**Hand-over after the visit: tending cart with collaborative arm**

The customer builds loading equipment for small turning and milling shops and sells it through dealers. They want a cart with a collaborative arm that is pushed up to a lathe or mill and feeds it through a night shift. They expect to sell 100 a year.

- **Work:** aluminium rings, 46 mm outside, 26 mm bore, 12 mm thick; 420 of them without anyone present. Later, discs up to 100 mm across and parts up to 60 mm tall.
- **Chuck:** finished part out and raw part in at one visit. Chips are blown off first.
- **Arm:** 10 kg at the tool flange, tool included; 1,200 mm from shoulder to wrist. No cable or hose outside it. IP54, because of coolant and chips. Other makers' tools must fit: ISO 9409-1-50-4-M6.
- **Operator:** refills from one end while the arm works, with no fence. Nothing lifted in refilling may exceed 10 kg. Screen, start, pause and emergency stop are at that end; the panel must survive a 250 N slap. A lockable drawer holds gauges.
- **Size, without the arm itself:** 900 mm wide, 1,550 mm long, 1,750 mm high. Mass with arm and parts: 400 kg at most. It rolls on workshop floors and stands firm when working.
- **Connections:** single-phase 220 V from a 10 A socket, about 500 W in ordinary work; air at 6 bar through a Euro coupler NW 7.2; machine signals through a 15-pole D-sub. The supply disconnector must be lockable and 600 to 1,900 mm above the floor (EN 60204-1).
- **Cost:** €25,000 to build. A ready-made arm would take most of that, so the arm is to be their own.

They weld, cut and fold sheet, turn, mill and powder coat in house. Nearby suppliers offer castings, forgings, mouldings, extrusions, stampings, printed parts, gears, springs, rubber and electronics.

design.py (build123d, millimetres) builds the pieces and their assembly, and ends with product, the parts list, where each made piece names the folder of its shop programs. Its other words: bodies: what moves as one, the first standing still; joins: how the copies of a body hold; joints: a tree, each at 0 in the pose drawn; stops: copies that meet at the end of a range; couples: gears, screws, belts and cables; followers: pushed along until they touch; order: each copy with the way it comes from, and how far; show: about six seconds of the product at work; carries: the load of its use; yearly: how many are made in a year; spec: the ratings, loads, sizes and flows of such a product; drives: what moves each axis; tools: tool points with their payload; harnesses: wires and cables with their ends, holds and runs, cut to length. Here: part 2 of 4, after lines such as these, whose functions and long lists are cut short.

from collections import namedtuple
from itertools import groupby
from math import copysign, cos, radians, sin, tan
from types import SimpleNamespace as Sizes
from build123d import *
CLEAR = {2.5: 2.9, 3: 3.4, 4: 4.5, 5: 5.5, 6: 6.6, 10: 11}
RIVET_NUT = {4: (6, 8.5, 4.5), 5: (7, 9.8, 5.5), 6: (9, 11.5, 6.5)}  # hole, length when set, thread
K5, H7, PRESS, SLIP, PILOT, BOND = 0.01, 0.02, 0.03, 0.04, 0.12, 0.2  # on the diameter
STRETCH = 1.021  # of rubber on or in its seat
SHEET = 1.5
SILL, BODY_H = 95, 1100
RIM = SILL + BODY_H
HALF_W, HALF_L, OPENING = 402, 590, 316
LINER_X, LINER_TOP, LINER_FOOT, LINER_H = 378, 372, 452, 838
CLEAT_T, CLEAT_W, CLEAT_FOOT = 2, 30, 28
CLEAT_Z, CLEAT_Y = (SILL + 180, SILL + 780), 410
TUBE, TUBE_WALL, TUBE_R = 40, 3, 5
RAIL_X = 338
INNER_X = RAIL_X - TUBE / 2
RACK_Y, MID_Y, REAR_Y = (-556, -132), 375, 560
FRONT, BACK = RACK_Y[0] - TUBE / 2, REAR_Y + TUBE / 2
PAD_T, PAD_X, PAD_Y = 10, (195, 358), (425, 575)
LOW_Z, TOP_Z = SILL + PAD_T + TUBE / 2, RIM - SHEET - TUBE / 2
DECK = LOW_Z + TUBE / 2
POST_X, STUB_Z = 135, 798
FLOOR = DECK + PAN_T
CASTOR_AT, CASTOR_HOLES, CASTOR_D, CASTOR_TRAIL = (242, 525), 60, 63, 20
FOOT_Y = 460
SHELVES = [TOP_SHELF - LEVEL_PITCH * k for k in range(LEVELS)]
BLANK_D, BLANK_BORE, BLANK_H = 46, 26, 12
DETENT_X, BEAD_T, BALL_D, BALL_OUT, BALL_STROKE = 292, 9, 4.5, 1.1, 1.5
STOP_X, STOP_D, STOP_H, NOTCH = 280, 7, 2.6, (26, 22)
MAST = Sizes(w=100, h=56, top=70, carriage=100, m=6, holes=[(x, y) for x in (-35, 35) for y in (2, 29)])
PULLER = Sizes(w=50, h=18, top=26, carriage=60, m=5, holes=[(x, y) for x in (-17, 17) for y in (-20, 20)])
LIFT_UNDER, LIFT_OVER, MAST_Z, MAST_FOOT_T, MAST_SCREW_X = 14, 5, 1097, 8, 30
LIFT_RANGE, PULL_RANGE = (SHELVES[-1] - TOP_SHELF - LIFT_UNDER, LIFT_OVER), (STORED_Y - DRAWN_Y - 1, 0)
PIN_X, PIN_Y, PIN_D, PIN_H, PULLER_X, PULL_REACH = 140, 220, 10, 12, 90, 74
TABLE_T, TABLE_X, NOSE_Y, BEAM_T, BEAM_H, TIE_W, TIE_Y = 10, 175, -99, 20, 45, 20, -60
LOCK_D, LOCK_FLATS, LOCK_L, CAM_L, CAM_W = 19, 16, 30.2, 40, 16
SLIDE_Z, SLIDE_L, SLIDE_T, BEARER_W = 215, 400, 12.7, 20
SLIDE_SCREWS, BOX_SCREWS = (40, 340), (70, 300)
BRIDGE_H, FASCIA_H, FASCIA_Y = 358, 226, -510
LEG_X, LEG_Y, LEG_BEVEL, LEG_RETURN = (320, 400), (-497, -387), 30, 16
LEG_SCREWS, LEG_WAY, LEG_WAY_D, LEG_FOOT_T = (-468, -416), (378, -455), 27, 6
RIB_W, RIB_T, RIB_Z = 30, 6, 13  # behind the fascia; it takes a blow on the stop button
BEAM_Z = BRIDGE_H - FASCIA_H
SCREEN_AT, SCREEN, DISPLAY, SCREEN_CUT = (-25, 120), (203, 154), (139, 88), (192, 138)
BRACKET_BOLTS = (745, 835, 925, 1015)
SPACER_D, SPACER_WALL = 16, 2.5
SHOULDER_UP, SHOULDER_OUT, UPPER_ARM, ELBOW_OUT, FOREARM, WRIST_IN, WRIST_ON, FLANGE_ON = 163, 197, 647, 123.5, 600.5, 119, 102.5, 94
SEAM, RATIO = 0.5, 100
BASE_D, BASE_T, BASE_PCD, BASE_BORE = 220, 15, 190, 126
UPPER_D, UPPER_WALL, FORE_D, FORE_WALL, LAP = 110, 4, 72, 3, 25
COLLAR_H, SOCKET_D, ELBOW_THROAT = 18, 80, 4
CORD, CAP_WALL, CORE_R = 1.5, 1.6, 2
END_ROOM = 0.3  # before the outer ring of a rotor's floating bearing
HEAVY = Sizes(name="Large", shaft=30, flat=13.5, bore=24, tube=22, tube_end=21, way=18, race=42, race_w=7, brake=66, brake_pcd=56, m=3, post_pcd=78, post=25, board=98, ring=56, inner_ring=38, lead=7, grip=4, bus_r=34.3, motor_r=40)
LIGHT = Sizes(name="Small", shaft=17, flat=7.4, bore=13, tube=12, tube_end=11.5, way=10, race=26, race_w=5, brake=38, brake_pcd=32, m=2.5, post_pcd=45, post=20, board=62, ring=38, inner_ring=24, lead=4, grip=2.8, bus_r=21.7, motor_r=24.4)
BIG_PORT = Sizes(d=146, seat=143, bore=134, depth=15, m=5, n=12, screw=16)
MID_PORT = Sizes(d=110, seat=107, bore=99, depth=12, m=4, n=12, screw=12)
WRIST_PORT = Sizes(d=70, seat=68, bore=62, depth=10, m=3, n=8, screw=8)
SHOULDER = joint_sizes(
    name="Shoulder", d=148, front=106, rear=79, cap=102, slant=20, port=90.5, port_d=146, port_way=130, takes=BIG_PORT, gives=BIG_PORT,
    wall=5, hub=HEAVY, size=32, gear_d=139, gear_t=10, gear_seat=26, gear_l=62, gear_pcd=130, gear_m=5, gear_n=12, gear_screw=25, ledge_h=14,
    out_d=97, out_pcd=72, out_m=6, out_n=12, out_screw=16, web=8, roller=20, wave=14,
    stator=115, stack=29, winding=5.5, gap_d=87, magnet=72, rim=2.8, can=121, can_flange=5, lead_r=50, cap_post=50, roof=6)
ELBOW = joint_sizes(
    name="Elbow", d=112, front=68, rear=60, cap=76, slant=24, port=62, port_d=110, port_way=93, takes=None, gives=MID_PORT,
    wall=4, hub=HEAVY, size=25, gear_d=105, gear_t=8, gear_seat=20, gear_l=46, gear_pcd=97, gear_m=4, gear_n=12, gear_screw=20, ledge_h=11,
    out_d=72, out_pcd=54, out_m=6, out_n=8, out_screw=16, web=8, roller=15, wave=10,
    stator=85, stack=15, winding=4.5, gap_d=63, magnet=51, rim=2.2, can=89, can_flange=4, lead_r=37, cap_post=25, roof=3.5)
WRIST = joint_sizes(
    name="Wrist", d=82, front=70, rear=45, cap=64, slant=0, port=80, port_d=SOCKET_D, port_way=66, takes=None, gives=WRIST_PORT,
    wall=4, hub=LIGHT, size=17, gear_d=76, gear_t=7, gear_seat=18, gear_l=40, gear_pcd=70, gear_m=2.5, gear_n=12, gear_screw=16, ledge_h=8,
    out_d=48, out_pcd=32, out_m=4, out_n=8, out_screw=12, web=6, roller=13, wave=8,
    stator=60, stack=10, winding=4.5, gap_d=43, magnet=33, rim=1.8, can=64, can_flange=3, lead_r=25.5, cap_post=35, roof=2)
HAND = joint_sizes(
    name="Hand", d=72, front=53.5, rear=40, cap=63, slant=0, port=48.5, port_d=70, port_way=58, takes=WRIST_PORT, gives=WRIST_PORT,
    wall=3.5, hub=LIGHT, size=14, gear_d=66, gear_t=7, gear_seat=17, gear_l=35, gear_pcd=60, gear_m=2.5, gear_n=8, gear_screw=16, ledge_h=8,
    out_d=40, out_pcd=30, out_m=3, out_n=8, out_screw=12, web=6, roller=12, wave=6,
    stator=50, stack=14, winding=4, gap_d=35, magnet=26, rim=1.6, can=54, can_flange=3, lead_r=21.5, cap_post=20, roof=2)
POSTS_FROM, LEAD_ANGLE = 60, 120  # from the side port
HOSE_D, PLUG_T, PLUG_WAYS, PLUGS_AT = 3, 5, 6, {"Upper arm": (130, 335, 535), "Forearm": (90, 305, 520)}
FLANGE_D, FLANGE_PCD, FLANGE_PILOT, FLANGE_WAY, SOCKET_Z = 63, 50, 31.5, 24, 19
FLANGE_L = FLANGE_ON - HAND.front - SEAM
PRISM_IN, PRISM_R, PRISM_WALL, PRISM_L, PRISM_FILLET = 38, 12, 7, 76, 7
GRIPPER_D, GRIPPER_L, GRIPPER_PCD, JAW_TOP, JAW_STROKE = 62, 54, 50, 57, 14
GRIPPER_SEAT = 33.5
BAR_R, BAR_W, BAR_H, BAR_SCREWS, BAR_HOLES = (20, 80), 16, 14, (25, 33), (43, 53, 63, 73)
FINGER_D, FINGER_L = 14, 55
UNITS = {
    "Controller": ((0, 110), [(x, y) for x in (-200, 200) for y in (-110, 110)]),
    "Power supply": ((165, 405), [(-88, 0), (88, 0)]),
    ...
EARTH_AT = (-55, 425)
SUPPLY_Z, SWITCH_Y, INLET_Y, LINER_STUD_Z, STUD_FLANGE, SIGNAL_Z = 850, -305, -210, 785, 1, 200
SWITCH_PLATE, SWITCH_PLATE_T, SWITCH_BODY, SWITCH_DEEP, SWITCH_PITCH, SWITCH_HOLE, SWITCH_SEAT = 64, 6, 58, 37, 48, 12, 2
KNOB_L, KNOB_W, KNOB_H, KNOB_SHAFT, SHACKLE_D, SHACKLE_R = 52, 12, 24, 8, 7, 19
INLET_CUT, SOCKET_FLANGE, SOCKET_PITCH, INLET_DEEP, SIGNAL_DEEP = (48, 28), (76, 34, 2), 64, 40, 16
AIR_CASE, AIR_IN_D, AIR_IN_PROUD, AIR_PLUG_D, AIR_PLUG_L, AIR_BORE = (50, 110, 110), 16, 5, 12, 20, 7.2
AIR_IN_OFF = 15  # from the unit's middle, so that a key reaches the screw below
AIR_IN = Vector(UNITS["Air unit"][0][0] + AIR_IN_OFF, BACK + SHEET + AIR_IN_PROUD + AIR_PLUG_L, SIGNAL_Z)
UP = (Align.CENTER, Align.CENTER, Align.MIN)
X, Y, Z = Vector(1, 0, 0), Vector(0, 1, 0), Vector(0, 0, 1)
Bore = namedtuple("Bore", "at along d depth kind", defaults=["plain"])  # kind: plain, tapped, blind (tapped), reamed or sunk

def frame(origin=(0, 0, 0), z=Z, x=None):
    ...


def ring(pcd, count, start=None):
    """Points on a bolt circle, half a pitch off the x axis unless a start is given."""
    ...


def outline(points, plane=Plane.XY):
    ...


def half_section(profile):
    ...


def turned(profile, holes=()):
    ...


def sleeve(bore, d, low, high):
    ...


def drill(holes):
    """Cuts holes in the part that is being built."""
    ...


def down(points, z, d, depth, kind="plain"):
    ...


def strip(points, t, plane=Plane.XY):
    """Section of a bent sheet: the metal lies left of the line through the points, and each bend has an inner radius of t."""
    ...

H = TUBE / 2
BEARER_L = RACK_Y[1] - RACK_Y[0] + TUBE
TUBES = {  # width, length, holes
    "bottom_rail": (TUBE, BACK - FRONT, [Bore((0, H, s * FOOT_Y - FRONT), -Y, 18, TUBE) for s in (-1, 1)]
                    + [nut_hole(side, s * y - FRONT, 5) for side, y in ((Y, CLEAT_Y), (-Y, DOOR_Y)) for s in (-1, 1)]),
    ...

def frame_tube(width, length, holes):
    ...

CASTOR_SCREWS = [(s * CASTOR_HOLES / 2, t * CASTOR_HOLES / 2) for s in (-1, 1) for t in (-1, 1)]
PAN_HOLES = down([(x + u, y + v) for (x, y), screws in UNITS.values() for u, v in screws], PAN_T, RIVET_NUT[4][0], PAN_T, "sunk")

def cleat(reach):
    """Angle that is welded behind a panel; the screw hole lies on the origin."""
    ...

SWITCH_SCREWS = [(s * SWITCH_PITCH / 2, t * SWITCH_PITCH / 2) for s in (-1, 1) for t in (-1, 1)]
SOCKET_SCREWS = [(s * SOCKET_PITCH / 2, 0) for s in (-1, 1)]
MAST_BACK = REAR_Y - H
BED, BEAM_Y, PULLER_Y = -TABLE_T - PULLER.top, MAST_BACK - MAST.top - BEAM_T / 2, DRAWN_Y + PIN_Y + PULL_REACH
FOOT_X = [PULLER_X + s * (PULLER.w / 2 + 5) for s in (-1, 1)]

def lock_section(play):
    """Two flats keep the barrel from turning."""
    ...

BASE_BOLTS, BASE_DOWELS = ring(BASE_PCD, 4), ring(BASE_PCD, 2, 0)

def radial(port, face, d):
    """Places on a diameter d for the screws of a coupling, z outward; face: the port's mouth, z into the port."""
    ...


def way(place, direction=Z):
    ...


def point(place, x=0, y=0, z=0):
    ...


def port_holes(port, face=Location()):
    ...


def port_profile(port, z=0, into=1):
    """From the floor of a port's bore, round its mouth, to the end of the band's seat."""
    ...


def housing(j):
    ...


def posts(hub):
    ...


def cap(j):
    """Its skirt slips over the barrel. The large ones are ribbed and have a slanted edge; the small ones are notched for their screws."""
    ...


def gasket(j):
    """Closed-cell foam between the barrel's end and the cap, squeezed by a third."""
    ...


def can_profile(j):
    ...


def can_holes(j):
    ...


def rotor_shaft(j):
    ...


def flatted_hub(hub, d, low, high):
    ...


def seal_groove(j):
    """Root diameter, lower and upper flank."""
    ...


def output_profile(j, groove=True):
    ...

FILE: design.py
def output_holes(j):
    port = j.gives
    threads = [Bore(p.position, -way(p), port.m, port.screw - (port.seat - port.bore) / 2 + 1.6, "blind") for p in radial(port, Pos(0, 0, 1.5 + SEAM), port.bore)]
    return threads + down(ring(j.out_pcd, j.out_n, 0), j.web, CLEAR[j.out_m], j.web)


def wire_tube_profile(j):
    """Its spigot is pressed into the output flange, which keeps the tail true inside the rotor; the encoder ring slips on to the tail."""
    hub, tail, end, spigot = j.hub, j.board_z + 2, j.hub.tube_end - SLIP, j.hub.tube_end + PRESS
    return [(hub.way, tail), (end, tail, 0.3), (end, tail + 2.5), (hub.tube, tail + 2.5), (hub.tube, 0), (spigot, 0), (spigot, j.web, 0.3), (hub.way, j.web)]


def gear_case(j):
    """Circular spline, outer ring of the crossed roller bearing, and the cover in whose H7 seat the rotor's front bearing floats."""
    hub, teeth, cover = j.hub, 2.54 * j.size + 0.6, -j.gear_l + j.hub.race_w + END_ROOM
    return turned([(j.out_d + 0.2, -3), (j.stator, -3, 0.5), (j.stator, j.gear_t - j.gear_seat), (j.gear_d, j.gear_t - j.gear_seat), (j.gear_d, -j.gear_seat), (j.stator, -j.gear_seat),
                   (j.stator, -j.gear_l, 0.5), (hub.race + H7, -j.gear_l, 0.5), (hub.race + H7, cover), (hub.race - 3, cover), (hub.race - 3, cover + 1.5), (teeth, cover + 1.5),
                   (teeth, j.wave_end + j.wave), (teeth + 2, j.wave_end + j.wave), (teeth + 2, -j.roller - 0.2), (j.out_d + 0.2, -j.roller - 0.2)],
                  down(ring(j.gear_pcd, j.gear_n), j.gear_t - j.gear_seat, CLEAR[j.gear_m], j.gear_t))


def flexspline_holes(j):
    return down(ring(j.out_pcd, j.out_n, 0), 0, j.out_m, j.roller - 2, "tapped")


def flexspline(j):
    """The thin cup, on the inner ring of the crossed roller bearing."""
    cup, bore = 2.54 * j.size, j.hub.tube + 1
    return turned([(bore, 0), (j.out_d, 0, 0.5), (j.out_d, -j.roller), (cup, -j.roller), (cup, j.wave_end), (cup - 1.4, j.wave_end), (cup - 1.4, -j.roller), (bore, -j.roller)], flexspline_holes(j))


def wave_generator(j):
    return flatted_hub(j.hub, 2.54 * j.size - 1.8, j.wave_end, j.wave_end + j.wave)  # an oval cam in a thin ball bearing


def stator(j):
    inner, outer, top, end = j.gap_d + 2.6, j.stator - 2 * j.rim, j.stack_top, j.stack_end
    with BuildPart() as stack:
        revolve(half_section([(j.gap_d, top), (inner, top), (inner, top + j.winding, 1), (outer, top + j.winding, 1), (outer, top), (j.stator, top), (j.stator, end, 0.4),
                              (outer, end), (outer, end - j.winding, 1), (inner, end - j.winding, 1), (inner, end), (j.gap_d, end)]), Axis.Z)
        with Locations((0, 0, end)), PolarLocations(j.gap_d / 2, 18):
            Box(2.4, 1.2, j.stack, align=UP, mode=Mode.SUBTRACT)  # slot mouths
    return stack.part


def magnet_ring(j):
    return turned([(j.magnet, j.stack_end - 2, 0.4), *sleeve(j.magnet, j.gap_d - 1.2, j.stack_end - 2, j.stack_top + 2)[1:]])


def bearing_ring(hub, outer):
    track = hub.shaft + (hub.race - hub.shaft) / 3
    if outer:
        return turned([(track, 0), (hub.race, 0, 0.3), (hub.race, hub.race_w, 0.3), (track, hub.race_w)])
    return turned([(hub.shaft, 0, 0.3), (track - 0.1, 0), (track - 0.1, hub.race_w), (hub.shaft, hub.race_w, 0.3)])


def brake(hub):
    """Coil and springs, with the pressure plate behind the disc; it stands on the can's end and runs toward -z."""
    length, disc = hub.post - 8, hub.brake_pcd - hub.m - 4
    screws = ring(hub.brake_pcd, 3, 30)
    return turned([(hub.shaft + 1, 0), (hub.brake, 0), (hub.brake, -length, 0.3), (hub.shaft + 1, -length), (hub.shaft + 1, 1.5 - length), (disc, 1.5 - length), (disc, 7 - length), (hub.shaft + 1, 7 - length)],
                  down(screws, 0, CLEAR[hub.m], length) + down(screws, 5 - length, 1.5 * hub.m + 1.2, 5))


def brake_disc(hub):
    return flatted_hub(hub, hub.brake_pcd - hub.m - 5, 9.7 - hub.post, 14.8 - hub.post)


def motor_ring(hub):
    """Magnetic encoder ring on the rotor's tail; z counts from the board's underside."""
    return turned([(hub.shaft - 1 + SLIP, 5), (hub.inner_ring + 2, 5), (hub.inner_ring + 2, 2), (hub.ring, 2), (hub.ring, 7.5), (hub.shaft - 1 + SLIP, 7.5)])


def output_ring(hub):
    return turned(sleeve(hub.tube_end, hub.inner_ring, 2, 4.5))


def drive_board(hub):
    """Parts face the cap. One notch passes the bus from the side port, the other the leads of motor and brake."""
    with BuildPart() as board:
        with BuildSketch():
            Circle(hub.board / 2)
            Circle(hub.tube / 2, mode=Mode.SUBTRACT)
            with Locations((hub.board / 2, 0)):
                Circle(hub.lead + 1, mode=Mode.SUBTRACT)
            with PolarLocations(hub.board / 2, 1, -LEAD_ANGLE):
                SlotOverall(hub.board - hub.brake, hub.lead + 6, mode=Mode.SUBTRACT)
            with Locations(*posts(hub)):
                Circle(hub.m / 2 + 0.1, mode=Mode.SUBTRACT)
        extrude(amount=1.6)
    return board.part


def grip_pitch(hub):
    return (hub.grip + HOSE_D) / 4 + 0.5


def wire_grip(hub):
    """Rubber plug that grips the bus and the air hose in the mouth of the wire tube."""
    return turned([(0, -4), (hub.way * STRETCH, -4, 0.5), (hub.way * STRETCH, 0), (hub.tube + 2, 0), (hub.tube + 2, 1), (0, 1)],
                  down([(0, grip_pitch(hub))], 1, hub.grip, 5) + down([(0, -grip_pitch(hub))], 1, HOSE_D, 5))


def plug_holes(hub):
    return down([(0, PLUG_WAYS)], PLUG_T / 2, hub.grip, PLUG_T) + down([(0, -PLUG_WAYS)], PLUG_T / 2, HOSE_D, PLUG_T)


def cable_plug(bore, hub):
    """Foam disc that keeps the bus and the hose from rattling in a long tube."""
    return turned(sleeve(0, bore + 1, -PLUG_T / 2, PLUG_T / 2), plug_holes(hub))


def o_ring(j):
    with BuildPart() as seal:
        Torus((seal_groove(j)[0] + CORD) / 2, CORD / 2)
    return seal.part


def band(port):
    return turned(sleeve(port.seat / STRETCH, port.d * 1.008, 0, port.depth - 0.3))  # bore as bought, outside as stretched on


# ---- Links ----

BASE_H = SHOULDER_UP - SHOULDER.front - SEAM
BASE_PROFILE = [(BASE_BORE, 0, 0.5), (BASE_D, 0, 0.5), (BASE_D, BASE_T, 2), (BIG_PORT.d + 20, BASE_T), (BIG_PORT.d, BASE_T + 14), *port_profile(BIG_PORT, BASE_H, -1)[::-1], (BASE_BORE, BASE_H - BIG_PORT.depth)]
BASE_HOLES = port_holes(BIG_PORT, frame((0, 0, BASE_H), -Z, X)) + down(BASE_BOLTS, BASE_T, CLEAR[10], BASE_T) + down(BASE_DOWELS, BASE_T, 8, BASE_T, "reamed")
COLLAR_END = 0.5 - BIG_PORT.depth
COLLAR_PROFILE = [(UPPER_D - 10, COLLAR_END, 1), (BIG_PORT.bore - PILOT, COLLAR_END, 0.5), (BIG_PORT.bore - PILOT, 0), (BIG_PORT.d, 0), (BIG_PORT.d, COLLAR_H - 7), (BIG_PORT.d - 6, COLLAR_H - 4),
                  (UPPER_D + 6, COLLAR_H), (UPPER_D + BOND, COLLAR_H, 0.4), (UPPER_D + BOND, COLLAR_H - LAP - 4), (UPPER_D - 10, COLLAR_H - LAP - 4)]
COLLAR_HOLES = [Bore(p.position, -way(p), BIG_PORT.m, (BIG_PORT.bore - UPPER_D) / 2 + 1, "tapped") for p in radial(BIG_PORT, frame(z=-Z, x=X), BIG_PORT.bore)]
UPPER_TUBE_FROM = SHOULDER.port + COLLAR_H - LAP - 4
UPPER_TUBE_L = UPPER_ARM - ELBOW.port - UPPER_TUBE_FROM
BEND_MOUTH = frame((ELBOW.front + SEAM - ELBOW_OUT, 0, 0), X, Z)
BEND_PIVOT = Vector(-SOCKET_D / 2 - ELBOW_THROAT, 0, MID_PORT.d / 2 + ELBOW_THROAT)
FORE_TUBE_L = FOREARM - WRIST.port + LAP - BEND_PIVOT.Z
BEND_WALLS = (7.5, 6)  # at the port and at the socket


def bend_body(walls=(0, 0), past=0):
    """A quarter turn that narrows from the elbow's barrel to the forearm; with walls, the room inside it."""
    first, last = MID_PORT.d / 2 - walls[0], SOCKET_D / 2 - walls[1]
    with BuildPart() as body:
        for angle in range(0, 91, 15):
            share, out = sin(radians(angle)) ** 2, Vector(sin(radians(angle)), 0, -cos(radians(angle)))
            centre = BEND_PIVOT + out * (ELBOW_THROAT + (MID_PORT.d + (SOCKET_D - MID_PORT.d) * share) / 2)
            with BuildSketch(Plane(centre, x_dir=-out, z_dir=out.cross(Y))):
                Circle(first + (last - first) * share)
        loft()
        ends = body.faces().filter_by(GeomType.PLANE).sort_by(Axis.Z)
        extrude(ends[0], BEND_PIVOT.X - BEND_MOUTH.position.X + past, dir=-X)
        extrude(ends[-1], LAP + past, dir=Z)
    return body.part


def make_elbow_bend():
    socket = frame((0, 0, BEND_PIVOT.Z + LAP), -Z, X)
    with BuildPart() as bend:
        add(bend_body())
        add(bend_body(BEND_WALLS, 1), mode=Mode.SUBTRACT)
        for mouth, axis, bore, depth in ((BEND_MOUTH, Axis.X, MID_PORT.bore, MID_PORT.depth - 0.2), (socket, Axis.Z, FORE_D + BOND, LAP)):
            revolve(mouth * half_section([(0, 0), (bore + 0.8, 0), (bore, 0.4), (bore, depth), (0, depth)]), axis, mode=Mode.SUBTRACT)
        revolve(BEND_MOUTH * half_section(sleeve(MID_PORT.seat, MID_PORT.d + 2, 0, MID_PORT.depth - 0.2)), Axis.X, mode=Mode.SUBTRACT)
        drill(port_holes(MID_PORT, BEND_MOUTH))
    return bend.part


# ---- Tool: z points away from the flange ----

FLANGE_SCREWS, FLANGE_DOWEL = ring(FLANGE_PCD, 4), ring(FLANGE_PCD, 1, 90)
FLANGE_PROFILE = [*port_profile(WRIST_PORT), (WRIST_PORT.d, FLANGE_L - 8, 1), (FLANGE_D, FLANGE_L - 8), (FLANGE_D, FLANGE_L, 0.5), (FLANGE_PILOT, FLANGE_L, 0.4), (FLANGE_PILOT, FLANGE_L - 6),
                  (FLANGE_WAY, FLANGE_L - 6), (FLANGE_WAY, FLANGE_L - 12, 1), (58, FLANGE_L - 12), (58, WRIST_PORT.depth)]
FLANGE_HOLES = port_holes(WRIST_PORT) + down(FLANGE_SCREWS, FLANGE_L, 6, 12, "tapped") + down(FLANGE_DOWEL, FLANGE_L, 6, 12, "reamed") + [Bore((-WRIST_PORT.d / 2, 0, SOCKET_Z), X, 8, 7, "tapped")]
GRIPPER_SEATS = [Pos(0, 0, PRISM_IN) * Rot(0, 0, turn) * Rot(0, 60, 0) * Pos(0, 0, PRISM_IN) for turn in (0, 180)]
GRIPPER_SCREWS = ring(GRIPPER_PCD, 3)
APEX, NOZZLE_SEAT = 3 * PRISM_IN - PRISM_R, 2
FOOT_HOLES = down(FLANGE_SCREWS, PRISM_WALL, CLEAR[6], PRISM_WALL) + down(FLANGE_DOWEL, PRISM_WALL, 6 - PRESS, PRISM_WALL, "reamed")
KEY_SLOT_W, KEY_SLOT_RUN, KEY_SLOT_DEPTH = 10, 4, 50  # the key reaches the flange screws through milled slots, which run on down the slope under the grippers
KEY_SLOTS = [(x + copysign(KEY_SLOT_RUN / 2, x), y) for x, y in FLANGE_SCREWS]
NOZZLE_HOLE = down([(0, 0)], APEX - NOZZLE_SEAT, 6, 8, "tapped")
GRIPPER_HOLES = [Bore(point(seat, x, y), -way(seat), d, PRISM_WALL, kind) for points, d, kind in ((GRIPPER_SCREWS, 4, "tapped"), ([(0, 0)], FLANGE_WAY, "plain")) for seat in GRIPPER_SEATS for x, y in points]


def prism_section(inradius, corner):
    with BuildSketch(Plane.XZ) as section:
        with Locations((0, PRISM_IN)):
            RegularPolygon(2 * inradius, 3, rotation=90)
        fillet(section.vertices(), corner)
    return section.sketch


def make_gripper_bracket():
    """Hollow triangular prism: one face on the flange, a gripper on each of the others, the air nozzle on the ridge."""
    with BuildPart() as bracket:
        extrude(prism_section(PRISM_IN, PRISM_R), PRISM_L / 2, both=True)
        extrude(prism_section(PRISM_IN - PRISM_WALL, PRISM_FILLET), PRISM_L / 2, both=True, mode=Mode.SUBTRACT)
        with BuildSketch(Plane.XY.offset(APEX)):
            with Locations(*KEY_SLOTS):
                SlotCenterToCenter(KEY_SLOT_RUN, KEY_SLOT_W)
        extrude(amount=-KEY_SLOT_DEPTH, mode=Mode.SUBTRACT)
        drill(FOOT_HOLES + NOZZLE_HOLE + GRIPPER_HOLES)
        drill(down([(0, 0)], PRISM_WALL, FLANGE_PILOT, PRISM_WALL) + down([(0, 0)], APEX, 12, NOZZLE_SEAT))
    return bracket.part


RING_PROFILE = [(*corner, 0.5) for corner in sleeve(FLANGE_WAY, FLANGE_PILOT - 2 * SLIP, -5.5, PRISM_WALL)]
FINGER_STUD, NOZZLE_STUD, BARB_END, RELIEF = 12, 8, 13, (4.6, -2.5, 0)
FINGER_BLANK = [(0, -FINGER_STUD), (6, -FINGER_STUD, 0.7), (6, 0), (FINGER_D, 0, 0.3), (FINGER_D, FINGER_L, 1), (0, FINGER_L)]
JET, BARB_D, BARB_NECK = 1.8, 3, (2.5, 2 - BARB_END, -NOZZLE_STUD)
NOZZLE_BLANK = [(JET, -BARB_END), (2.3, -BARB_END), (BARB_D, 1.7 - BARB_END), (BARB_D, -NOZZLE_STUD), (6, -NOZZLE_STUD, 0.7), (6, 0), (10, 0), (10, 5), (5, 7), (JET, 7)]
PIN_BLANK = [(0, -TABLE_T), (6, -TABLE_T, 0.7), (6, 0), (PIN_D, 0), (PIN_D, PIN_H, 2.5), (0, PIN_H)]
BAR_BORES = down([(r, 0) for r in BAR_SCREWS], BAR_H, CLEAR[3], BAR_H, "sunk") + down([(r, 0) for r in BAR_HOLES], BAR_H, 6, BAR_H, "tapped")


def relieved(profile, *necks):
    """A turned stud with the relief that ends its M6 thread."""
    with BuildPart() as piece:
        revolve(half_section(profile), Axis.Z)
        for root, low, high in (RELIEF, *necks):
            revolve(half_section(sleeve(root, 7, low, high)), Axis.Z, mode=Mode.SUBTRACT)
    return piece.part


def make_finger_bar():
    """The finger screws into the hole that suits the workpiece."""
    with BuildPart() as bar:
        with Locations((sum(BAR_R) / 2, 0, 0)):
            Box(BAR_R[1] - BAR_R[0], BAR_W, BAR_H, align=UP)
        drill(BAR_BORES)
    return bar.part


# ---- Bought units ----

def jaw_section(play, top):
    half = [(8 + play, GRIPPER_L - 10 - play), (8 + play, GRIPPER_L - 5 + play), (5.5 + play, GRIPPER_L - 5 + play), (5.5 + play, top)]
    return outline(half + [(-y, z) for y, z in half[::-1]], Plane.YZ)


def make_gripper():
    with BuildPart() as body:
        revolve(half_section([(0, 0), (GRIPPER_D, 0, 1), (GRIPPER_D, GRIPPER_L, 1), (0, GRIPPER_L)]), Axis.Z)
        for angle in (0, 120, 240):
            extrude(Rot(0, 0, angle) * Pos(BAR_R[0] - JAW_STROKE, 0, 0) * jaw_section(0.05, JAW_TOP), GRIPPER_D / 2, dir=way(Rot(0, 0, angle), X), mode=Mode.SUBTRACT)
        with PolarLocations(GRIPPER_D / 2 - 1, 6, 30):
            Cylinder(2, GRIPPER_L - 12, align=UP, mode=Mode.SUBTRACT)
        drill(down(GRIPPER_SCREWS, GRIPPER_L, CLEAR[4], GRIPPER_L) + down(GRIPPER_SCREWS, GRIPPER_L, 8, GRIPPER_L - GRIPPER_SEAT))
    return body.part


JAW_HOLES = down([(r, 0) for r in BAR_SCREWS], JAW_TOP, 3, 9, "tapped")


def make_jaw():
    with BuildPart() as jaw:
        extrude(Pos(BAR_R[0], 0, 0) * jaw_section(0, JAW_TOP), 23, dir=X)
        drill(JAW_HOLES)
    return jaw.part


def screw(m, length, head):
    """ISO 4762 cap, ISO 7380 button or ISO 10642 countersunk."""
    cap_d = {2.5: 4.5, 3: 5.5, 4: 7, 5: 8.5, 6: 10, 10: 16}[m]
    shape, top, key = {"cap": ([(m, 0), (cap_d, 0), (cap_d, m, 0.1 * m)], m, 0.8 * m),
                       "button": ([(m, 0), (1.9 * m, 0), (1.9 * m, 0.08 * m), (1.5 * m, 0.35 * m), (0.8 * m, 0.55 * m)], 0.55 * m, 0.6 * m),
                       "sunk": ([(m, -0.62 * m), (2.24 * m, 0)], 0, 0.6 * m)}[head]
    with BuildPart() as piece:
        revolve(half_section([(0, -length), (m, -length, 0.12 * m), *shape, (0, top)]), Axis.Z)
        with BuildSketch(Plane.XY.offset(top)):
            RegularPolygon(key / 2, 6, major_radius=False)
        extrude(amount=-0.4 * m, mode=Mode.SUBTRACT)
    return piece.part


def nut(m, flats, height):
    with BuildPart() as piece:
        with BuildSketch():
            RegularPolygon(flats / 2, 6, major_radius=False)
            Circle(m / 2, mode=Mode.SUBTRACT)
        extrude(amount=height)
    return piece.part


def lock_nut(m, flats, height):
    with BuildPart() as piece:
        add(nut(m, flats, height))
        revolve(half_section([(m, height), (flats - 1, height), (0.8 * flats, height + 0.3 * m), (m, height + 0.3 * m)]), Axis.Z)
    return piece.part


def rivet_nut(m):
    hole, length, threaded = RIVET_NUT[m]  # the collar that it folds behind the wall is left off
    return turned([(m + 0.6, 0), (hole + 2, 0), (hole, -1), (hole, -length, 0.3), (m, -length), (m, threaded - length), (m + 0.6, threaded - length)])


def grommet(hole, bore, flange):
    return turned([(bore, 2, 0.8), (flange, 2, 0.8), (flange, 0), (hole, 0), (hole, -SHEET), (flange, -SHEET), (flange, -SHEET - 2, 0.8), (bore, -SHEET - 2, 0.8)])


def make_bearer_plug():
    with BuildPart() as plug:
        for inset, length in ((0, 3), (TUBE_WALL, -12)):  # its ribs are left off
            with BuildSketch():
                RectangleRounded(BEARER_W - 2 * inset, TUBE - 2 * inset, TUBE_R - inset)
            extrude(amount=length)
    return plug.part


def make_tray_stop():
    """ISO 1207 M4 x 5."""
    with BuildPart() as stop:
        revolve(half_section([(0, -5), (4, -5, 0.4), (4, 0), (STOP_D, 0), (STOP_D, STOP_H, 0.3), (0, STOP_H)]), Axis.Z)
        with Locations((0, 0, STOP_H)):
            Box(1.2, STOP_D, 2.2, mode=Mode.SUBTRACT)
    return stop.part


def standoff(m, length):
    with BuildPart() as piece:
        with BuildSketch():
            RegularPolygon((m + 2.5) / 2, 6, major_radius=False, rotation=30)
        extrude(amount=length)
        with Locations((0, 0, -6)):
            Cylinder(m / 2, 6, align=UP)
        drill(down([(0, 0)], length, m, 7))
    return piece.part


def make_castor_plate():
    with BuildPart() as plate:
        with BuildSketch():
            RectangleRounded(CASTOR_HOLES + 16, CASTOR_HOLES + 16, 6)
        extrude(amount=-3)
        revolve(half_section([(0, -3), (46, -3), (46, -10), (12, -10), (12, -16.2), (18, -16.2), (18, -19), (0, -19)]), Axis.Z)
        drill(down(CASTOR_SCREWS, 0, CLEAR[6], 3))
    return plate.part


AXLE = Vector(0, -CASTOR_TRAIL, CASTOR_D / 2 - SILL)


def make_castor_fork():
    with BuildPart() as fork:
        extrude(outline([(26, -10.1), (-34, -10.1), (AXLE.Y - 12, AXLE.Z - 9), (AXLE.Y + 10, AXLE.Z - 9), (26, -28)], Plane.YZ), 24, both=True)
        with Locations((0, 0, -SILL)):
            Box(42, 100, SILL - 16.1, align=UP, mode=Mode.SUBTRACT)
        drill(down([(0, 0)], 0, 12.1, 20))
        with Locations(frame(AXLE, X)):
            Cylinder(5, 54)
    return fork.part


def make_castor_wheel():
    return turned([(10.1, -20.8), (20, -20.8), (20, -19), (CASTOR_D, -19, 4), (CASTOR_D, 19, 4), (20, 19), (20, 20.8), (10.1, 20.8)])


def make_levelling_foot():
    return turned([(0, 0), (100, 0, 1), (100, 7), (46, 28), (26, 30), (26, 40), (16, 40), (16, 140), (0, 140)])


def make_slide_rail():
    with BuildPart() as rail:
        extrude(outline([(0, -17.5), (11, -17.5), (11, -12), (9.5, -12), (9.5, -15.5), (1.5, -15.5), (1.5, 15.5), (9.5, 15.5), (9.5, 12), (11, 12), (11, 17.5), (0, 17.5)]), SLIDE_L, dir=Z)
        drill([Bore((0, 0, z), X, CLEAR[4], 1.5) for z in SLIDE_SCREWS])
    return rail.part


CARRIAGE_HOLES = [Bore((SLIDE_T, 0, z), -X, 4, 7, "tapped") for z in BOX_SCREWS]


def make_slide_carriage():
    with BuildPart() as carriage:
        extrude(outline([(5.7, -15.4), (9.4, -15.4), (9.4, -11), (SLIDE_T, -11), (SLIDE_T, 11), (9.4, 11), (9.4, 15.4), (5.7, 15.4)]), SLIDE_L, dir=Z)
        drill(CARRIAGE_HOLES + [Bore((SLIDE_T, 0, z), -X, 10, 7) for z in SLIDE_SCREWS])
    return carriage.part


def make_lock_body():
    with BuildPart() as barrel:
        extrude(lock_section(0), LOCK_L - 0.2, dir=-Z)
        revolve(half_section([(0, 0), (23, 0), (23, 2.5, 1), (0, 2.5)]), Axis.Z)
        drill(down([(0, 0)], 2.5, 13.1, LOCK_L + 3) + down([(0, 0)], 2.5, 15.1, 1.6))
    return barrel.part


def make_lock_plug():
    with BuildPart() as plug:
        revolve(half_section([(0, -LOCK_L), (13, -LOCK_L), (13, 1), (15, 1), (15, 2.5), (0, 2.5)]), Axis.Z)
        with Locations((0, 0, -LOCK_L)):
            Box(7, 7, 3.6)
        Box(2, 7.5, 27, mode=Mode.SUBTRACT)
        drill(down([(0, 0)], 8 - LOCK_L, 4, 10))
    return plug.part


def make_lock_cam():
    with BuildPart() as cam:
        with BuildSketch(Plane.XY.offset(-LOCK_L)):
            SlotCenterPoint((0, (CAM_L - CAM_W / 2) / 2), (0, 0), CAM_W)
            Rectangle(7.1, 7.1, mode=Mode.SUBTRACT)
        extrude(amount=-2)
    return cam.part


def guide_section(a, play):
    half = [(a.w / 2 - 8 + play, a.h - 12 - play), (a.w / 2 - 8 + play, a.h - 4 + play), (a.w / 10 + play, a.h - 4 + play), (a.w / 10 + play, a.h + 1)]
    return outline(half + [(-x, z) for x, z in half[::-1]], Plane.XZ)


def axis_profile(a, low, high, stroke):
    """Adds the body of a ball screw axis, which runs along y, to the part that is being built."""
    with Locations((0, (low + high) / 2, 0)):
        Box(a.w, high - low, a.h, align=UP)
    extrude(Pos(0, sum(stroke) / 2, 0) * guide_section(a, 0.05), (stroke[1] - stroke[0] + a.carriage) / 2, both=True, mode=Mode.SUBTRACT)


def axis_holes(a):
    return down(a.holes, a.top, a.m, a.top - a.h - 1, "tapped")


def axis_carriage(a):
    with BuildPart() as carriage:
        extrude(guide_section(a, 0), a.carriage / 2, both=True)
        with Locations((0, 0, a.h + 1)):
            Box(a.w, a.carriage, a.top - a.h - 1, align=UP)
        drill(axis_holes(a))
    return carriage.part


MAST_HOLES = [hole for x in (-MAST_SCREW_X, MAST_SCREW_X)
              for hole in (Bore((x, TOP_Z - MAST_Z, MAST_FOOT_T), -Z, CLEAR[6], MAST_FOOT_T), Bore((x, DECK + MAST_FOOT_T - MAST_Z, -H), -Y, CLEAR[6], MAST_FOOT_T))]


def make_lift_axis():
    """It stands on the lower rear member and leans on the upper; the motor lies beside its foot."""
    deck, head = DECK - MAST_Z, TOP_Z - MAST_Z
    with BuildPart() as axis:
        axis_profile(MAST, deck + 3, head - 9, LIFT_RANGE)
        for at, size in (((0, head, 0), (MAST.w, 24, MAST_FOOT_T)), ((0, deck + MAST_FOOT_T / 2, -H - 12), (MAST.w, MAST_FOOT_T, H + 16)), ((125, deck + 33, 0), (150, 60, 60))):
            with Locations(at):
                Box(*size, align=UP)
        drill(MAST_HOLES)
    return axis.part


PULLER_FEET = [(x - PULLER_X, y - PULLER_Y) for x in FOOT_X for y in (TIE_Y, BEAM_Y)]


def make_draw_axis():
    """The motor is folded back beside its rear end."""
    with BuildPart() as axis:
        axis_profile(PULLER, NOSE_Y + 4 - PULLER_Y, 84, PULL_RANGE)
        for at, size in (((58, 12), (40, 96, 40)), ((26.5, 72), (103, 24, 40)), *(((0, y - PULLER_Y), (PULLER.w + 20, TIE_W, 4)) for y in (TIE_Y, BEAM_Y))):
            with Locations(at):
                Box(*size, align=UP)
        drill(down(PULLER_FEET, 4, CLEAR[4], 4))
    return axis.part


def make_touch_panel():
    with BuildPart() as panel:
        Box(*SCREEN, 3, align=UP)
        with Locations((0, 0, -32)):
            Box(SCREEN_CUT[0] - 0.4, SCREEN_CUT[1] - 0.4, 32, align=UP)
        with Locations((0, 0, 2)):
            Box(*DISPLAY, 1, align=UP, mode=Mode.SUBTRACT)
        drill(PANEL_HOLES)
    return panel.part


PANEL_HOLES = [Bore((s * (SCREEN_CUT[0] / 2 - 10), 0, -32), Z, 4, 10, "tapped") for s in (-1, 1)]


def make_panel_clamp():
    with BuildPart() as clamp:
        extrude(strip([(-8, -2), (15, -2), (15, 32 - SHEET)], 2, Plane.XZ), 8, both=True)
        drill(down([(0, 0)], 0, CLEAR[4], 2))
    return clamp.part


def block(length, width, height):
    with BuildPart() as piece:
        Box(length, width, height, align=UP)
    return piece.part


def make_button():
    return turned([(0, -42), (19, -42), (19, -20), (22, -20), (22, 0), (34, 0), (34, 8, 1), (30, 8), (30, 16, 1.5), (0, 16)])


def floor_unit(name, size, foot):
    """A case on a foot plate, which takes the screws."""
    with BuildPart() as unit:
        Box(*foot, 2, align=UP)
        Box(*size, align=UP)
        drill(down(UNITS[name][1], 2, CLEAR[4], 2))
    return unit.part


def make_fan():
    with BuildPart() as fan:
        with Locations((-8, 0, 0)):
            Box(25, 120, 120, align=UP)
        Box(44, 120, 2, align=UP)
        with BuildSketch(Plane.YZ):
            with Locations((0, 61)):
                Circle(56)
                Circle(22, mode=Mode.SUBTRACT)
                with PolarLocations(38, 7):
                    Rectangle(44, 14, mode=Mode.SUBTRACT)
        extrude(amount=25, both=True, mode=Mode.SUBTRACT)
        drill(down(UNITS["Fan"][1], 2, CLEAR[4], 2))
    return fan.part


def make_mounting_rail():
    """EN 60715 top hat rail, 35 x 7.5."""
    half = [(13.5, 0), (13.5, 6.5), (17.5, 6.5), (17.5, 7.5), (12.5, 7.5), (12.5, 1)]
    with BuildPart() as rail:
        extrude(outline(half + [(-y, z) for y, z in half[::-1]], Plane.YZ), 50, both=True)
        drill(down(UNITS["Mounting rail"][1], 1, CLEAR[4], 1))
    return rail.part

def make_breaker():
    half = [(17.5, 7.5), (17.5, 6.4), (16.9, 6.4), (17.7, 3), (42, 3), (42, 52), (22, 52), (22, 74)]
    with BuildPart() as breaker:
        extrude(outline(half + [(-y, z) for y, z in half[::-1]], Plane.YZ), 18, both=True)
        with Locations((0, 0, 74)):
            Box(30, 8, 8, align=UP)
    return breaker.part


def panel_socket(depth, mouth):
    """It goes into its panel from outside, and its flange covers the cut edge."""
    with BuildPart() as socket:
        Box(*SOCKET_FLANGE, align=UP)
        with Locations((0, 0, -depth)):
            Box(INLET_CUT[0] - 0.6, INLET_CUT[1] - 0.6, depth, align=UP)
        with Locations((0, 0, SOCKET_FLANGE[2] - mouth[2])):
            Box(*mouth, align=UP, mode=Mode.SUBTRACT)
        drill(down(SOCKET_SCREWS, SOCKET_FLANGE[2], CLEAR[3], SOCKET_FLANGE[2]))
    return socket.part


def make_mains_inlet():
    return panel_socket(INLET_DEEP, (24.5, 16.5, 17))  # IEC 60320 C14; its pins and fuse drawer are left off


def make_machine_socket():
    return panel_socket(SIGNAL_DEEP, (25.3, 8.4, 6))  # IEC 60807-3, shell A


SWITCH_HOLES = down(SWITCH_SCREWS, -SHEET, 4, 12, "tapped")
SHACKLE_Z = SWITCH_PLATE_T + KNOB_H / 2


def make_main_switch():
    """The contacts lie behind the liner, with shrouded terminals above and below; a collar centres them in its hole."""
    with BuildPart() as body:
        with BuildSketch(Plane.XY.offset(-SHEET)):
            RectangleRounded(SWITCH_BODY, SWITCH_BODY, 4)
        extrude(amount=-SWITCH_DEEP)
        revolve(half_section([(0, -SHEET), (SWITCH_HOLE - 0.4, -SHEET), (SWITCH_HOLE - 0.4, -0.2, 0.5), (0, -0.2)]), Axis.Z)
        drill(SWITCH_HOLES + down([(0, 0)], 0, KNOB_SHAFT + 0.2, 11))
    return body.part


def make_switch_plate():
    """At off, a padlock goes through its lug and the knob."""
    lug = KNOB_W / 2 + 0.2
    with BuildPart() as plate:
        with BuildSketch():
            RectangleRounded(SWITCH_PLATE, SWITCH_PLATE, 3)
        extrude(amount=SWITCH_PLATE_T)
        with Locations((SHACKLE_R, lug + 2, SWITCH_PLATE_T)):
            Box(2 * SHACKLE_D, 4, KNOB_H, align=UP)
        with Locations((0, 0, SWITCH_PLATE_T)), PolarLocations(KNOB_L / 2 + 3, 2, 90, 180):  # ticks for on and off
            Box(4, 1.5, 0.8, mode=Mode.SUBTRACT)
        drill([Bore((SHACKLE_R, lug, SHACKLE_Z), Y, SHACKLE_D, 4)] + down([(0, 0)], SWITCH_PLATE_T, KNOB_SHAFT + 0.2, SWITCH_PLATE_T)
              + down(SWITCH_SCREWS, SWITCH_PLATE_T, CLEAR[4], SWITCH_PLATE_T) + down(SWITCH_SCREWS, SWITCH_PLATE_T, 8, SWITCH_PLATE_T - SWITCH_SEAT))
    return plate.part


def make_switch_knob():
    """Upright is on; a quarter turn to the left is off."""
    with BuildPart() as knob:
        with BuildSketch(Plane.XY.offset(SWITCH_PLATE_T)):
            RectangleRounded(KNOB_W, KNOB_L, 3)
            Circle(10)
        extrude(amount=KNOB_H)
        fillet(knob.edges().group_by(Axis.Z)[-1], 1)
        with Locations((0, SHACKLE_R, SWITCH_PLATE_T + KNOB_H)):  # pointer
            Box(1.5, 10, 0.8, mode=Mode.SUBTRACT)
        revolve(half_section([(0, -10), (KNOB_SHAFT, -10, 0.8), (KNOB_SHAFT, SWITCH_PLATE_T), (0, SWITCH_PLATE_T)]), Axis.Z)
        drill([Bore((KNOB_W / 2, -SHACKLE_R, SHACKLE_Z), -X, SHACKLE_D, KNOB_W)])
    return knob.part


def make_weld_stud():
    return turned([(0, 0), (6.5, 0), (6.5, STUD_FLANGE), (4.5, STUD_FLANGE), (4.5, 2), (5, 2), (5, 16, 0.5), (0, 16)])  # ISO 13918 PT


def make_tie_mount():
    with BuildPart() as mount:
        Box(19, 19, 1.5, align=UP)
        Box(8, 8, 4.5, align=UP)
        with Locations((0, 0, 1.5)):
            Box(5, 8, 1.7, align=UP, mode=Mode.SUBTRACT)
    return mount.part


def make_air_unit():
    """The shop's air line couples to the plug outside the rear wall."""
    port = Vector(AIR_IN_OFF, AIR_CASE[1] / 2, AIR_IN.Z - FLOOR)
    tip = AIR_IN.Y - UNITS["Air unit"][0][1] - port.Y
    with BuildPart() as unit:
        add(floor_unit("Air unit", AIR_CASE, (50, 140)))
        inlet = half_section([(AIR_BORE, 0), (AIR_IN_D, 0), (AIR_IN_D, tip - AIR_PLUG_L, 1), (AIR_PLUG_D, tip - AIR_PLUG_L), (AIR_PLUG_D, tip, 1), (AIR_BORE, tip)])
        revolve(frame(port, Y) * inlet, Axis(port, Y))
    return unit.part


def make_detent_ball():
    with BuildPart() as ball:
        with Locations((0, 0, BALL_STROKE - BALL_D / 2)):
            Sphere(BALL_D / 2)
    return ball.part


# ---- Pieces that are sizes of the shapes above ----

def make_bottom_rail():
    return frame_tube(*TUBES["bottom_rail"])


def make_top_rail():
    return frame_tube(*TUBES["top_rail"])


def make_rack_upright():
    return frame_tube(*TUBES["rack_upright"])


def make_bay_upright():
    return frame_tube(*TUBES["bay_upright"])


def make_arm_post():
    return frame_tube(*TUBES["arm_post"])


def make_cross_member():
    return frame_tube(*TUBES["cross_member"])


def make_rear_member():
    return frame_tube(*TUBES["rear_member"])


def make_wall_stub():
    return frame_tube(*TUBES["wall_stub"])


def make_slide_bearer():
    return frame_tube(*TUBES["slide_bearer"])


def make_bolt_spacer():
    return turned(sleeve(SPACER_D - 2 * SPACER_WALL, SPACER_D, 0, TUBE))


def make_long_cleat():
    return cleat(HALF_W - SHEET - RAIL_X)


def make_short_cleat():
    return cleat(LINER_X - SHEET - RAIL_X)


def make_draw_pin():
    return relieved(PIN_BLANK)


def make_fascia_rib():
    return block(2 * LEG_X[0], RIB_T, RIB_W)


def make_arm_base():
    return turned(BASE_PROFILE, BASE_HOLES)


def make_arm_collar():
    return turned(COLLAR_PROFILE, COLLAR_HOLES)


def make_upper_arm_tube():
    return turned(sleeve(UPPER_D - 2 * UPPER_WALL, UPPER_D, 0, UPPER_TUBE_L))


def make_forearm_tube():
    return turned(sleeve(FORE_D - 2 * FORE_WALL, FORE_D, 0, FORE_TUBE_L))


def make_upper_arm_plug():
    return cable_plug(UPPER_D - 2 * UPPER_WALL, HEAVY)


def make_forearm_plug():
    return cable_plug(FORE_D - 2 * FORE_WALL, LIGHT)


def make_tool_flange():
    return turned(FLANGE_PROFILE, FLANGE_HOLES)


def make_shoulder_housing():
    return housing(SHOULDER)


def make_elbow_housing():
    return housing(ELBOW)


def make_wrist_housing():
    return housing(WRIST)


def make_hand_housing():
    return housing(HAND)


def make_shoulder_cap():
    return cap(SHOULDER)


def make_elbow_cap():
    return cap(ELBOW)


def make_wrist_cap():
    return cap(WRIST)


def make_hand_cap():
    return cap(HAND)


def make_shoulder_gasket():
    return gasket(SHOULDER)


def make_elbow_gasket():
    return gasket(ELBOW)


def make_wrist_gasket():
    return gasket(WRIST)


def make_hand_gasket():
    return gasket(HAND)


def make_shoulder_motor_can():
    return turned(can_profile(SHOULDER), can_holes(SHOULDER))


def make_elbow_motor_can():
    return turned(can_profile(ELBOW), can_holes(ELBOW))


def make_wrist_motor_can():
    return turned(can_profile(WRIST), can_holes(WRIST))


def make_hand_motor_can():
    return turned(can_profile(HAND), can_holes(HAND))


def make_shoulder_rotor_shaft():
    return rotor_shaft(SHOULDER)


def make_elbow_rotor_shaft():
    return rotor_shaft(ELBOW)


def make_wrist_rotor_shaft():
    return rotor_shaft(WRIST)


def make_hand_rotor_shaft():
    return rotor_shaft(HAND)


def make_shoulder_output_flange():
    return turned(output_profile(SHOULDER), output_holes(SHOULDER))


def make_elbow_output_flange():
    return turned(output_profile(ELBOW), output_holes(ELBOW))


def make_wrist_output_flange():
    return turned(output_profile(WRIST), output_holes(WRIST))


def make_hand_output_flange():
    return turned(output_profile(HAND), output_holes(HAND))


def make_shoulder_wire_tube():
    return turned(wire_tube_profile(SHOULDER))


def make_elbow_wire_tube():
    return turned(wire_tube_profile(ELBOW))


def make_wrist_wire_tube():
    return turned(wire_tube_profile(WRIST))


def make_hand_wire_tube():
    return turned(wire_tube_profile(HAND))


def make_shoulder_drive_board():
    return drive_board(HEAVY)


def make_elbow_drive_board():
    return drive_board(HEAVY)


def make_wrist_drive_board():
    return drive_board(LIGHT)


def make_centring_ring():
    return turned(RING_PROFILE)


def make_air_nozzle():
    return relieved(NOZZLE_BLANK, BARB_NECK)


def make_finger():
    return relieved(FINGER_BLANK)


def make_tool_socket():
    return turned([(0, -8), (8, -8), (8, 0), (12, 0), (12, 3), (10, 3), (10, 11, 1), (0, 11)])


def make_detent_body():
    return turned([(0, -16), (8, -16, 0.6), (8, 0, 0.6), (BALL_D + 0.1, 0), (BALL_D + 0.1, -5), (0, -5)])


def make_controller():
    return floor_unit("Controller", (380, 300, 120), (420, 260))


def make_power_supply():
    return floor_unit("Power supply", (159, 97, 30), (190, 60))


def make_tray_sensor():
    return turned([(0, -60), (18, -60, 1), (18, 0), (25, 0), (25, 4, 1), (0, 4)])


def make_blank():
    return turned([(BLANK_BORE, 0), (BLANK_D, 0), (BLANK_D, BLANK_H), (BLANK_BORE, BLANK_H)])


# ---- Where each copy lies, on which body, and at which step it goes in ----

PLACES, BODIES, JOINS, JOINTS, ORDER, ARM = {}, {"cart": []}, [], [], [], []
DRIVES, COUPLES, STOPS, FOLLOWERS, WIRED = [], [], [], [], {}


def lay(piece, places, body="cart"):
    names = []
    for place in places if isinstance(places, list) else [places]:
        PLACES.setdefault(piece, []).append(place)
        names.append(f"{piece}-{len(PLACES[piece])}")
    BODIES.setdefault(body, []).extend(names)
    return names


def step(steps, names, side=None, travel=60, **words):
    steps.append({"put": names, **({"from": side, "travel": travel} if side is not None else {}), **words})
    return names


def put(steps, piece, places, side=None, travel=60, body="cart", **words):
    return step(steps, lay(piece, places, body), side, travel, **words)


def screw_in(steps, piece, places, body="cart", travel=25, reach=()):
    """Each goes in along its own axis; reach is the way that brings it there. Screws and studs that have no lock nut get medium thread lock."""
    names = []
    for _, (*alike,) in groupby(places, lambda p: tuple(round(v, 4) for v in way(p))):
        names += put(steps, piece, alike, body=body, path=[way(alike[0]) * travel, *reach])
    return names


def put_group(steps, name, inner, side=None, travel=60, **words):
    steps.append({"group": name, "steps": inner})
    step(steps, ["@" + name], side, travel, **words)


def join(these, those, how):
    JOINS.extend([a, b, how] for a in these for b in those)


def moves(name, kind, on, body, place, **words):
    JOINTS.append({"name": name, "type": kind, "on": on, "moves": body, "at": place.position, "axis": way(place), **words})


def copies(name, piece):
    return [place * piece for place in PLACES[name]]


SIDES = (1, -1)
HANDED = {1: Location(), -1: Rot(0, 0, 180)}
SWITCH, INLET = (frame((-LINER_X, y, SUPPLY_Z), -X, -Y) for y in (SWITCH_Y, INLET_Y))
LINER_STUD = frame((SHEET - LINER_X, INLET_Y, LINER_STUD_Z), X, Y)
EARTH_SEATS = {"Earth stud-1": Pos(*EARTH_AT, FLOOR), "Liner earth stud-1": LINER_STUD * Pos(0, 0, STUD_FLANGE)}

# Tie mounts: what each sticks on, and its place; the cable lies along its x
TIE_MOUNTS = {"pan": ("Floor pan-1", frame((290, -70, FLOOR), Z, X)), "bearer": ("Slide bearer-1", frame((INNER_X, -250, SLIDE_Z), X, -Y)),
              "fascia": ("Fascia-1", frame((240, FASCIA_Y + SHEET, RIM + BEAM_Z + 90), Y, -X)),
              **{f"runner {k}": (f"Runner-{k}", frame((INNER_X, LEG_WAY[1], SHELVES[k - 1] - 40), X, Z)) for k in (10, 7, 4, 2)},
              **{f"{line} {z}": (f"Arm post-{k}", frame((s * (POST_X - H), REAR_Y, z), X * -s, Z)) for line, k, s in (("cable", 1, 1), ("hose", 2, -1)) for z in (360, 560, 760)},
              **{name: ("Wall stub-1", frame((x, MAST_BACK, STUB_Z), -Y, Z)) for name, x in (("loop", 228), ("turn", 305))},
              **{f"draw {z}": ("Bay upright-2", frame((INNER_X, REAR_Y, z), -X, Z)) for z in (360, 560)},
              **{f"mains {z}": ("Rack upright-4", frame((-RAIL_X, RACK_Y[1] - H, z), -Y, Z)) for z in (660, 520, 380, 240)},
              "mains pan": ("Floor pan-1", frame((-290, -70, FLOOR), Z, X)),
              **{f"mains {y}": ("Floor pan-1", frame((-232, y, FLOOR), Z, Y)) for y in (40, 185, 330)}}
TIES = {}


def stick_mounts(steps, hosts):
    for name, (host, place) in TIE_MOUNTS.items():
        if host in hosts:
            mount = put(steps, "Tie mount", place, way(place), 20)
            join(mount, [host], "glue")
            TIES[name] = {"tie": mount[0], "at": point(place, z=6.2 if "hose" in name else 8.5), "along": way(place, X)}


def set_nuts(piece, holes):
    """Each hole gets its rivet nut, so that no tube stays open; the drawer surround covers those that face the front."""
    for k, place in enumerate(PLACES[piece], 1):
        for m, (d, *_) in RIVET_NUT.items():
            seats = [place * frame(hole.at, -hole.along) for hole in holes if (hole.kind, hole.d) == ("sunk", d)]
            join(screw_in(ORDER, f"Rivet nut M{m}", [seat for seat in seats if seat.position.Y > FRONT + 1]), [f"{piece}-{k}"], "crimp")


def build_frame():
    """MIG welded and powder coated; the rivet nuts are set last."""
    def lengthwise(x, z):
        return frame((x, FRONT, z), Y, -X)

    def crosswise(y, z, x=-Z):
        return frame((-INNER_X, y, z), X, x)

    rails = put(ORDER, "Bottom rail", [lengthwise(s * RAIL_X, LOW_Z) for s in SIDES])
    crosses = put(ORDER, "Cross member", [crosswise(y, LOW_Z) for y in (*RACK_Y, MID_Y)], Z) + put(ORDER, "Rear member", crosswise(REAR_Y, LOW_Z), Z)
    join(crosses, rails, "weld")
    for rail, turns in zip(rails, ([Location(), Rot(180, 0, 0)], [Rot(0, 180, 0), Rot(0, 0, 180)])):
        for turn, cross in zip(turns, (crosses[-1], crosses[0])):
            join(put(ORDER, "Corner plate", Pos(0, 0, SILL + PAD_T / 2) * turn, -Z), [rail, cross], "weld")
    join(put(ORDER, "Floor pan", Pos(0, 0, DECK), Z), crosses[:-1], "weld")
    corners, tops = [], []
    for s, rail in zip(SIDES, rails):
        racks = put(ORDER, "Rack upright", [Pos(s * RAIL_X, y, DECK) * HANDED[s] for y in RACK_Y], Z)
        bays = put(ORDER, "Bay upright", [Pos(s * RAIL_X, y, DECK) for y in (MID_Y, REAR_Y)], Z)
        corners += bays[1:]
        tops += put(ORDER, "Top rail", lengthwise(s * RAIL_X, TOP_Z), Z)
        join(racks + bays, [rail, tops[-1]], "weld")
        join(put(ORDER, "Slide bearer", frame((s * (INNER_X - BEARER_W / 2), FRONT, SLIDE_Z), Y, X * -s), X * -s), racks, "weld")
    lintel = put(ORDER, "Rear member", crosswise(REAR_Y, TOP_Z, Y), Y)
    join(lintel, tops, "weld")
    for s, corner in zip(SIDES, corners):
        post = put(ORDER, "Arm post", Pos(s * POST_X, REAR_Y, DECK), Y)
        join(put(ORDER, "Bolt spacer", [frame((s * POST_X, BACK, z), -Y) for z in BRACKET_BOLTS], Y), post, "weld")
        join(post, lintel + crosses[-1:], "weld")
        join(put(ORDER, "Wall stub", frame((s * INNER_X, REAR_Y, STUB_Z), X * -s, Z * s), Y), post + [corner], "weld")
    join(put(ORDER, "Drawer surround", frame((0, FRONT, SILL), -Y, X), -Y), ["Rack upright-1", "Rack upright-3", crosses[0]], "weld")
    for name, (*_, holes) in TUBES.items():
        set_nuts(name.replace("_", " ").capitalize(), holes)
    set_nuts("Floor pan", PAN_HOLES)
    for k, bearer in enumerate(PLACES["Slide bearer"], 1):
        join(put(ORDER, "Bearer plug", bearer * Pos(0, 0, BEARER_L), Y), [f"Slide bearer-{k}"], "press")
    stick_mounts(ORDER, set(BODIES["cart"]) - {"Wall stub-1"})


def fit_castors_and_feet():
    for k, (s, t) in enumerate([(s, t) for s in SIDES for t in SIDES], 1):
        under = Pos(s * CASTOR_AT[0], t * CASTOR_AT[1], SILL) * HANDED[-t]
        axle = under * frame(AXLE, X)
        step(ORDER, lay("Castor plate", under) + lay("Castor fork", under, f"fork {k}") + lay("Castor wheel", axle, f"wheel {k}"), -Z)
        screw_in(ORDER, "Screw M6x12", [under * frame((x, y, -3), -Z) for x, y in CASTOR_SCREWS], travel=14)
        moves(f"swivel {k}", "hinge", "cart", f"fork {k}", under)
        moves(f"roll {k}", "hinge", f"fork {k}", f"wheel {k}", axle)
        foot = []
        put(foot, "Levelling foot", Pos(s * RAIL_X, t * FOOT_Y, 0))
        put(foot, "Lock nut M16", Pos(s * RAIL_X, t * FOOT_Y, SILL - 8), Z)
        put_group(ORDER, f"foot {k}", foot, -Z)


def set_socket_nuts(steps, face, panel):
    join(screw_in(steps, "Clinch nut", [face * frame((x, y, -SHEET), -Z) for x, y in SOCKET_SCREWS], travel=10), panel, "press")


def fit_socket(steps, name, face):
    put(steps, name, face, way(face))
    screw_in(steps, "Button screw M3x6", [face * Pos(x, y, SOCKET_FLANGE[2]) for x, y in SOCKET_SCREWS])


def fit_supply():
    """Fitted and wired before the runners close the room behind the liner."""
    fit_socket(ORDER, "Mains inlet", INLET)
    put(ORDER, "Main switch", SWITCH, path=[X * 120, Z * BODY_H])
    step(ORDER, lay("Switch plate", SWITCH) + lay("Switch knob", SWITCH, "switch"), -X)
    screw_in(ORDER, "Screw M4x12", [SWITCH * Pos(x, y, SWITCH_SEAT) for x, y in SWITCH_SCREWS])
    moves("main switch", "hinge", "cart", "switch", SWITCH, range=[0, 90], holds_by=["Switch knob-1", "Main switch-1"])


def fit_electrics():
    for name, ((x, y), screws) in UNITS.items():
        side, travel = (Y, 200) if name == "Air unit" else (Z, 60)  # its inlet lies under a wall stub
        put(ORDER, name, Pos(x, y, FLOOR), side, travel)
        screw_in(ORDER, "Button screw M4x10", [Pos(x + u, y + v, FLOOR + (1 if name == "Mounting rail" else 2)) for u, v in screws])
    join(put(ORDER, "Circuit breaker", PLACES["Mounting rail"][0], Z), ["Mounting rail-1"], "snap")
    screw_in(ORDER, "Earth stud", [frame((*EARTH_AT, DECK), -Z)])
    for seat in EARTH_SEATS.values():
        put(ORDER, "Toothed washer", seat, way(seat))
    for z in (0.6, 7.1):  # two ring terminals lie between the nuts
        screw_in(ORDER, "Nut M5", [seat * Pos(0, 0, z) for seat in EARTH_SEATS.values()])


def fit_sides():
    """Cleats and panels are masked round their screws, which earth them to the frame."""
    for s, hand in zip(SIDES, ("Right", "Left")):
        def on_upright(y, facing, z):
            return frame((s * RAIL_X, y + facing * H, z), Y * facing, X * s)

        lining, side = [], []
        seats = [frame((s * RAIL_X, t * CLEAT_Y, DECK), Z, X * s) for t in SIDES] + [on_upright(y, facing, CLEAT_Z[1]) for y, facing in ((RACK_Y[1], 1), (MID_Y, -1))]
        liner = put(lining, "Side liner" if s > 0 else "Left liner", HANDED[s] * frame((LINER_X, 0, SILL), X, Y))
        if s < 0:
            seats.append(on_upright(RACK_Y[1], -1, CLEAT_Z[1]))  # takes the push of the mains plug
            set_socket_nuts(lining, INLET, liner)
            join(put(lining, "Liner earth stud", LINER_STUD, X), liner, "weld")  # by capacitor discharge, and masked for coating
        join(put(lining, "Short cleat", seats, X * -s), liner, "weld")
        put_group(ORDER, f"{hand} liner", lining, X * s)
        screw_in(ORDER, "Button screw M5x12", [p * Pos(0, 0, CLEAT_T) for p in seats], reach=[X * -s * 80, Z * BODY_H])
        seats = [on_upright(y, facing, z) for y, facing in ((RACK_Y[0], 1), (REAR_Y, -1)) for z in CLEAT_Z]
        skin = put(side, "Side skin", HANDED[s] * Pos(0, 0, SILL))
        join(put(side, "Long cleat", seats, X * -s) + put(side, f"{hand} rim", Pos(0, 0, RIM), Z), skin, "weld")
        put_group(ORDER, f"{hand} side", side, path=[Z * 25, X * s * 150])
        screw_in(ORDER, "Button screw M5x12", [p * Pos(0, 0, CLEAT_T) for p in seats], reach=[X * -s * 80, Z * BODY_H])
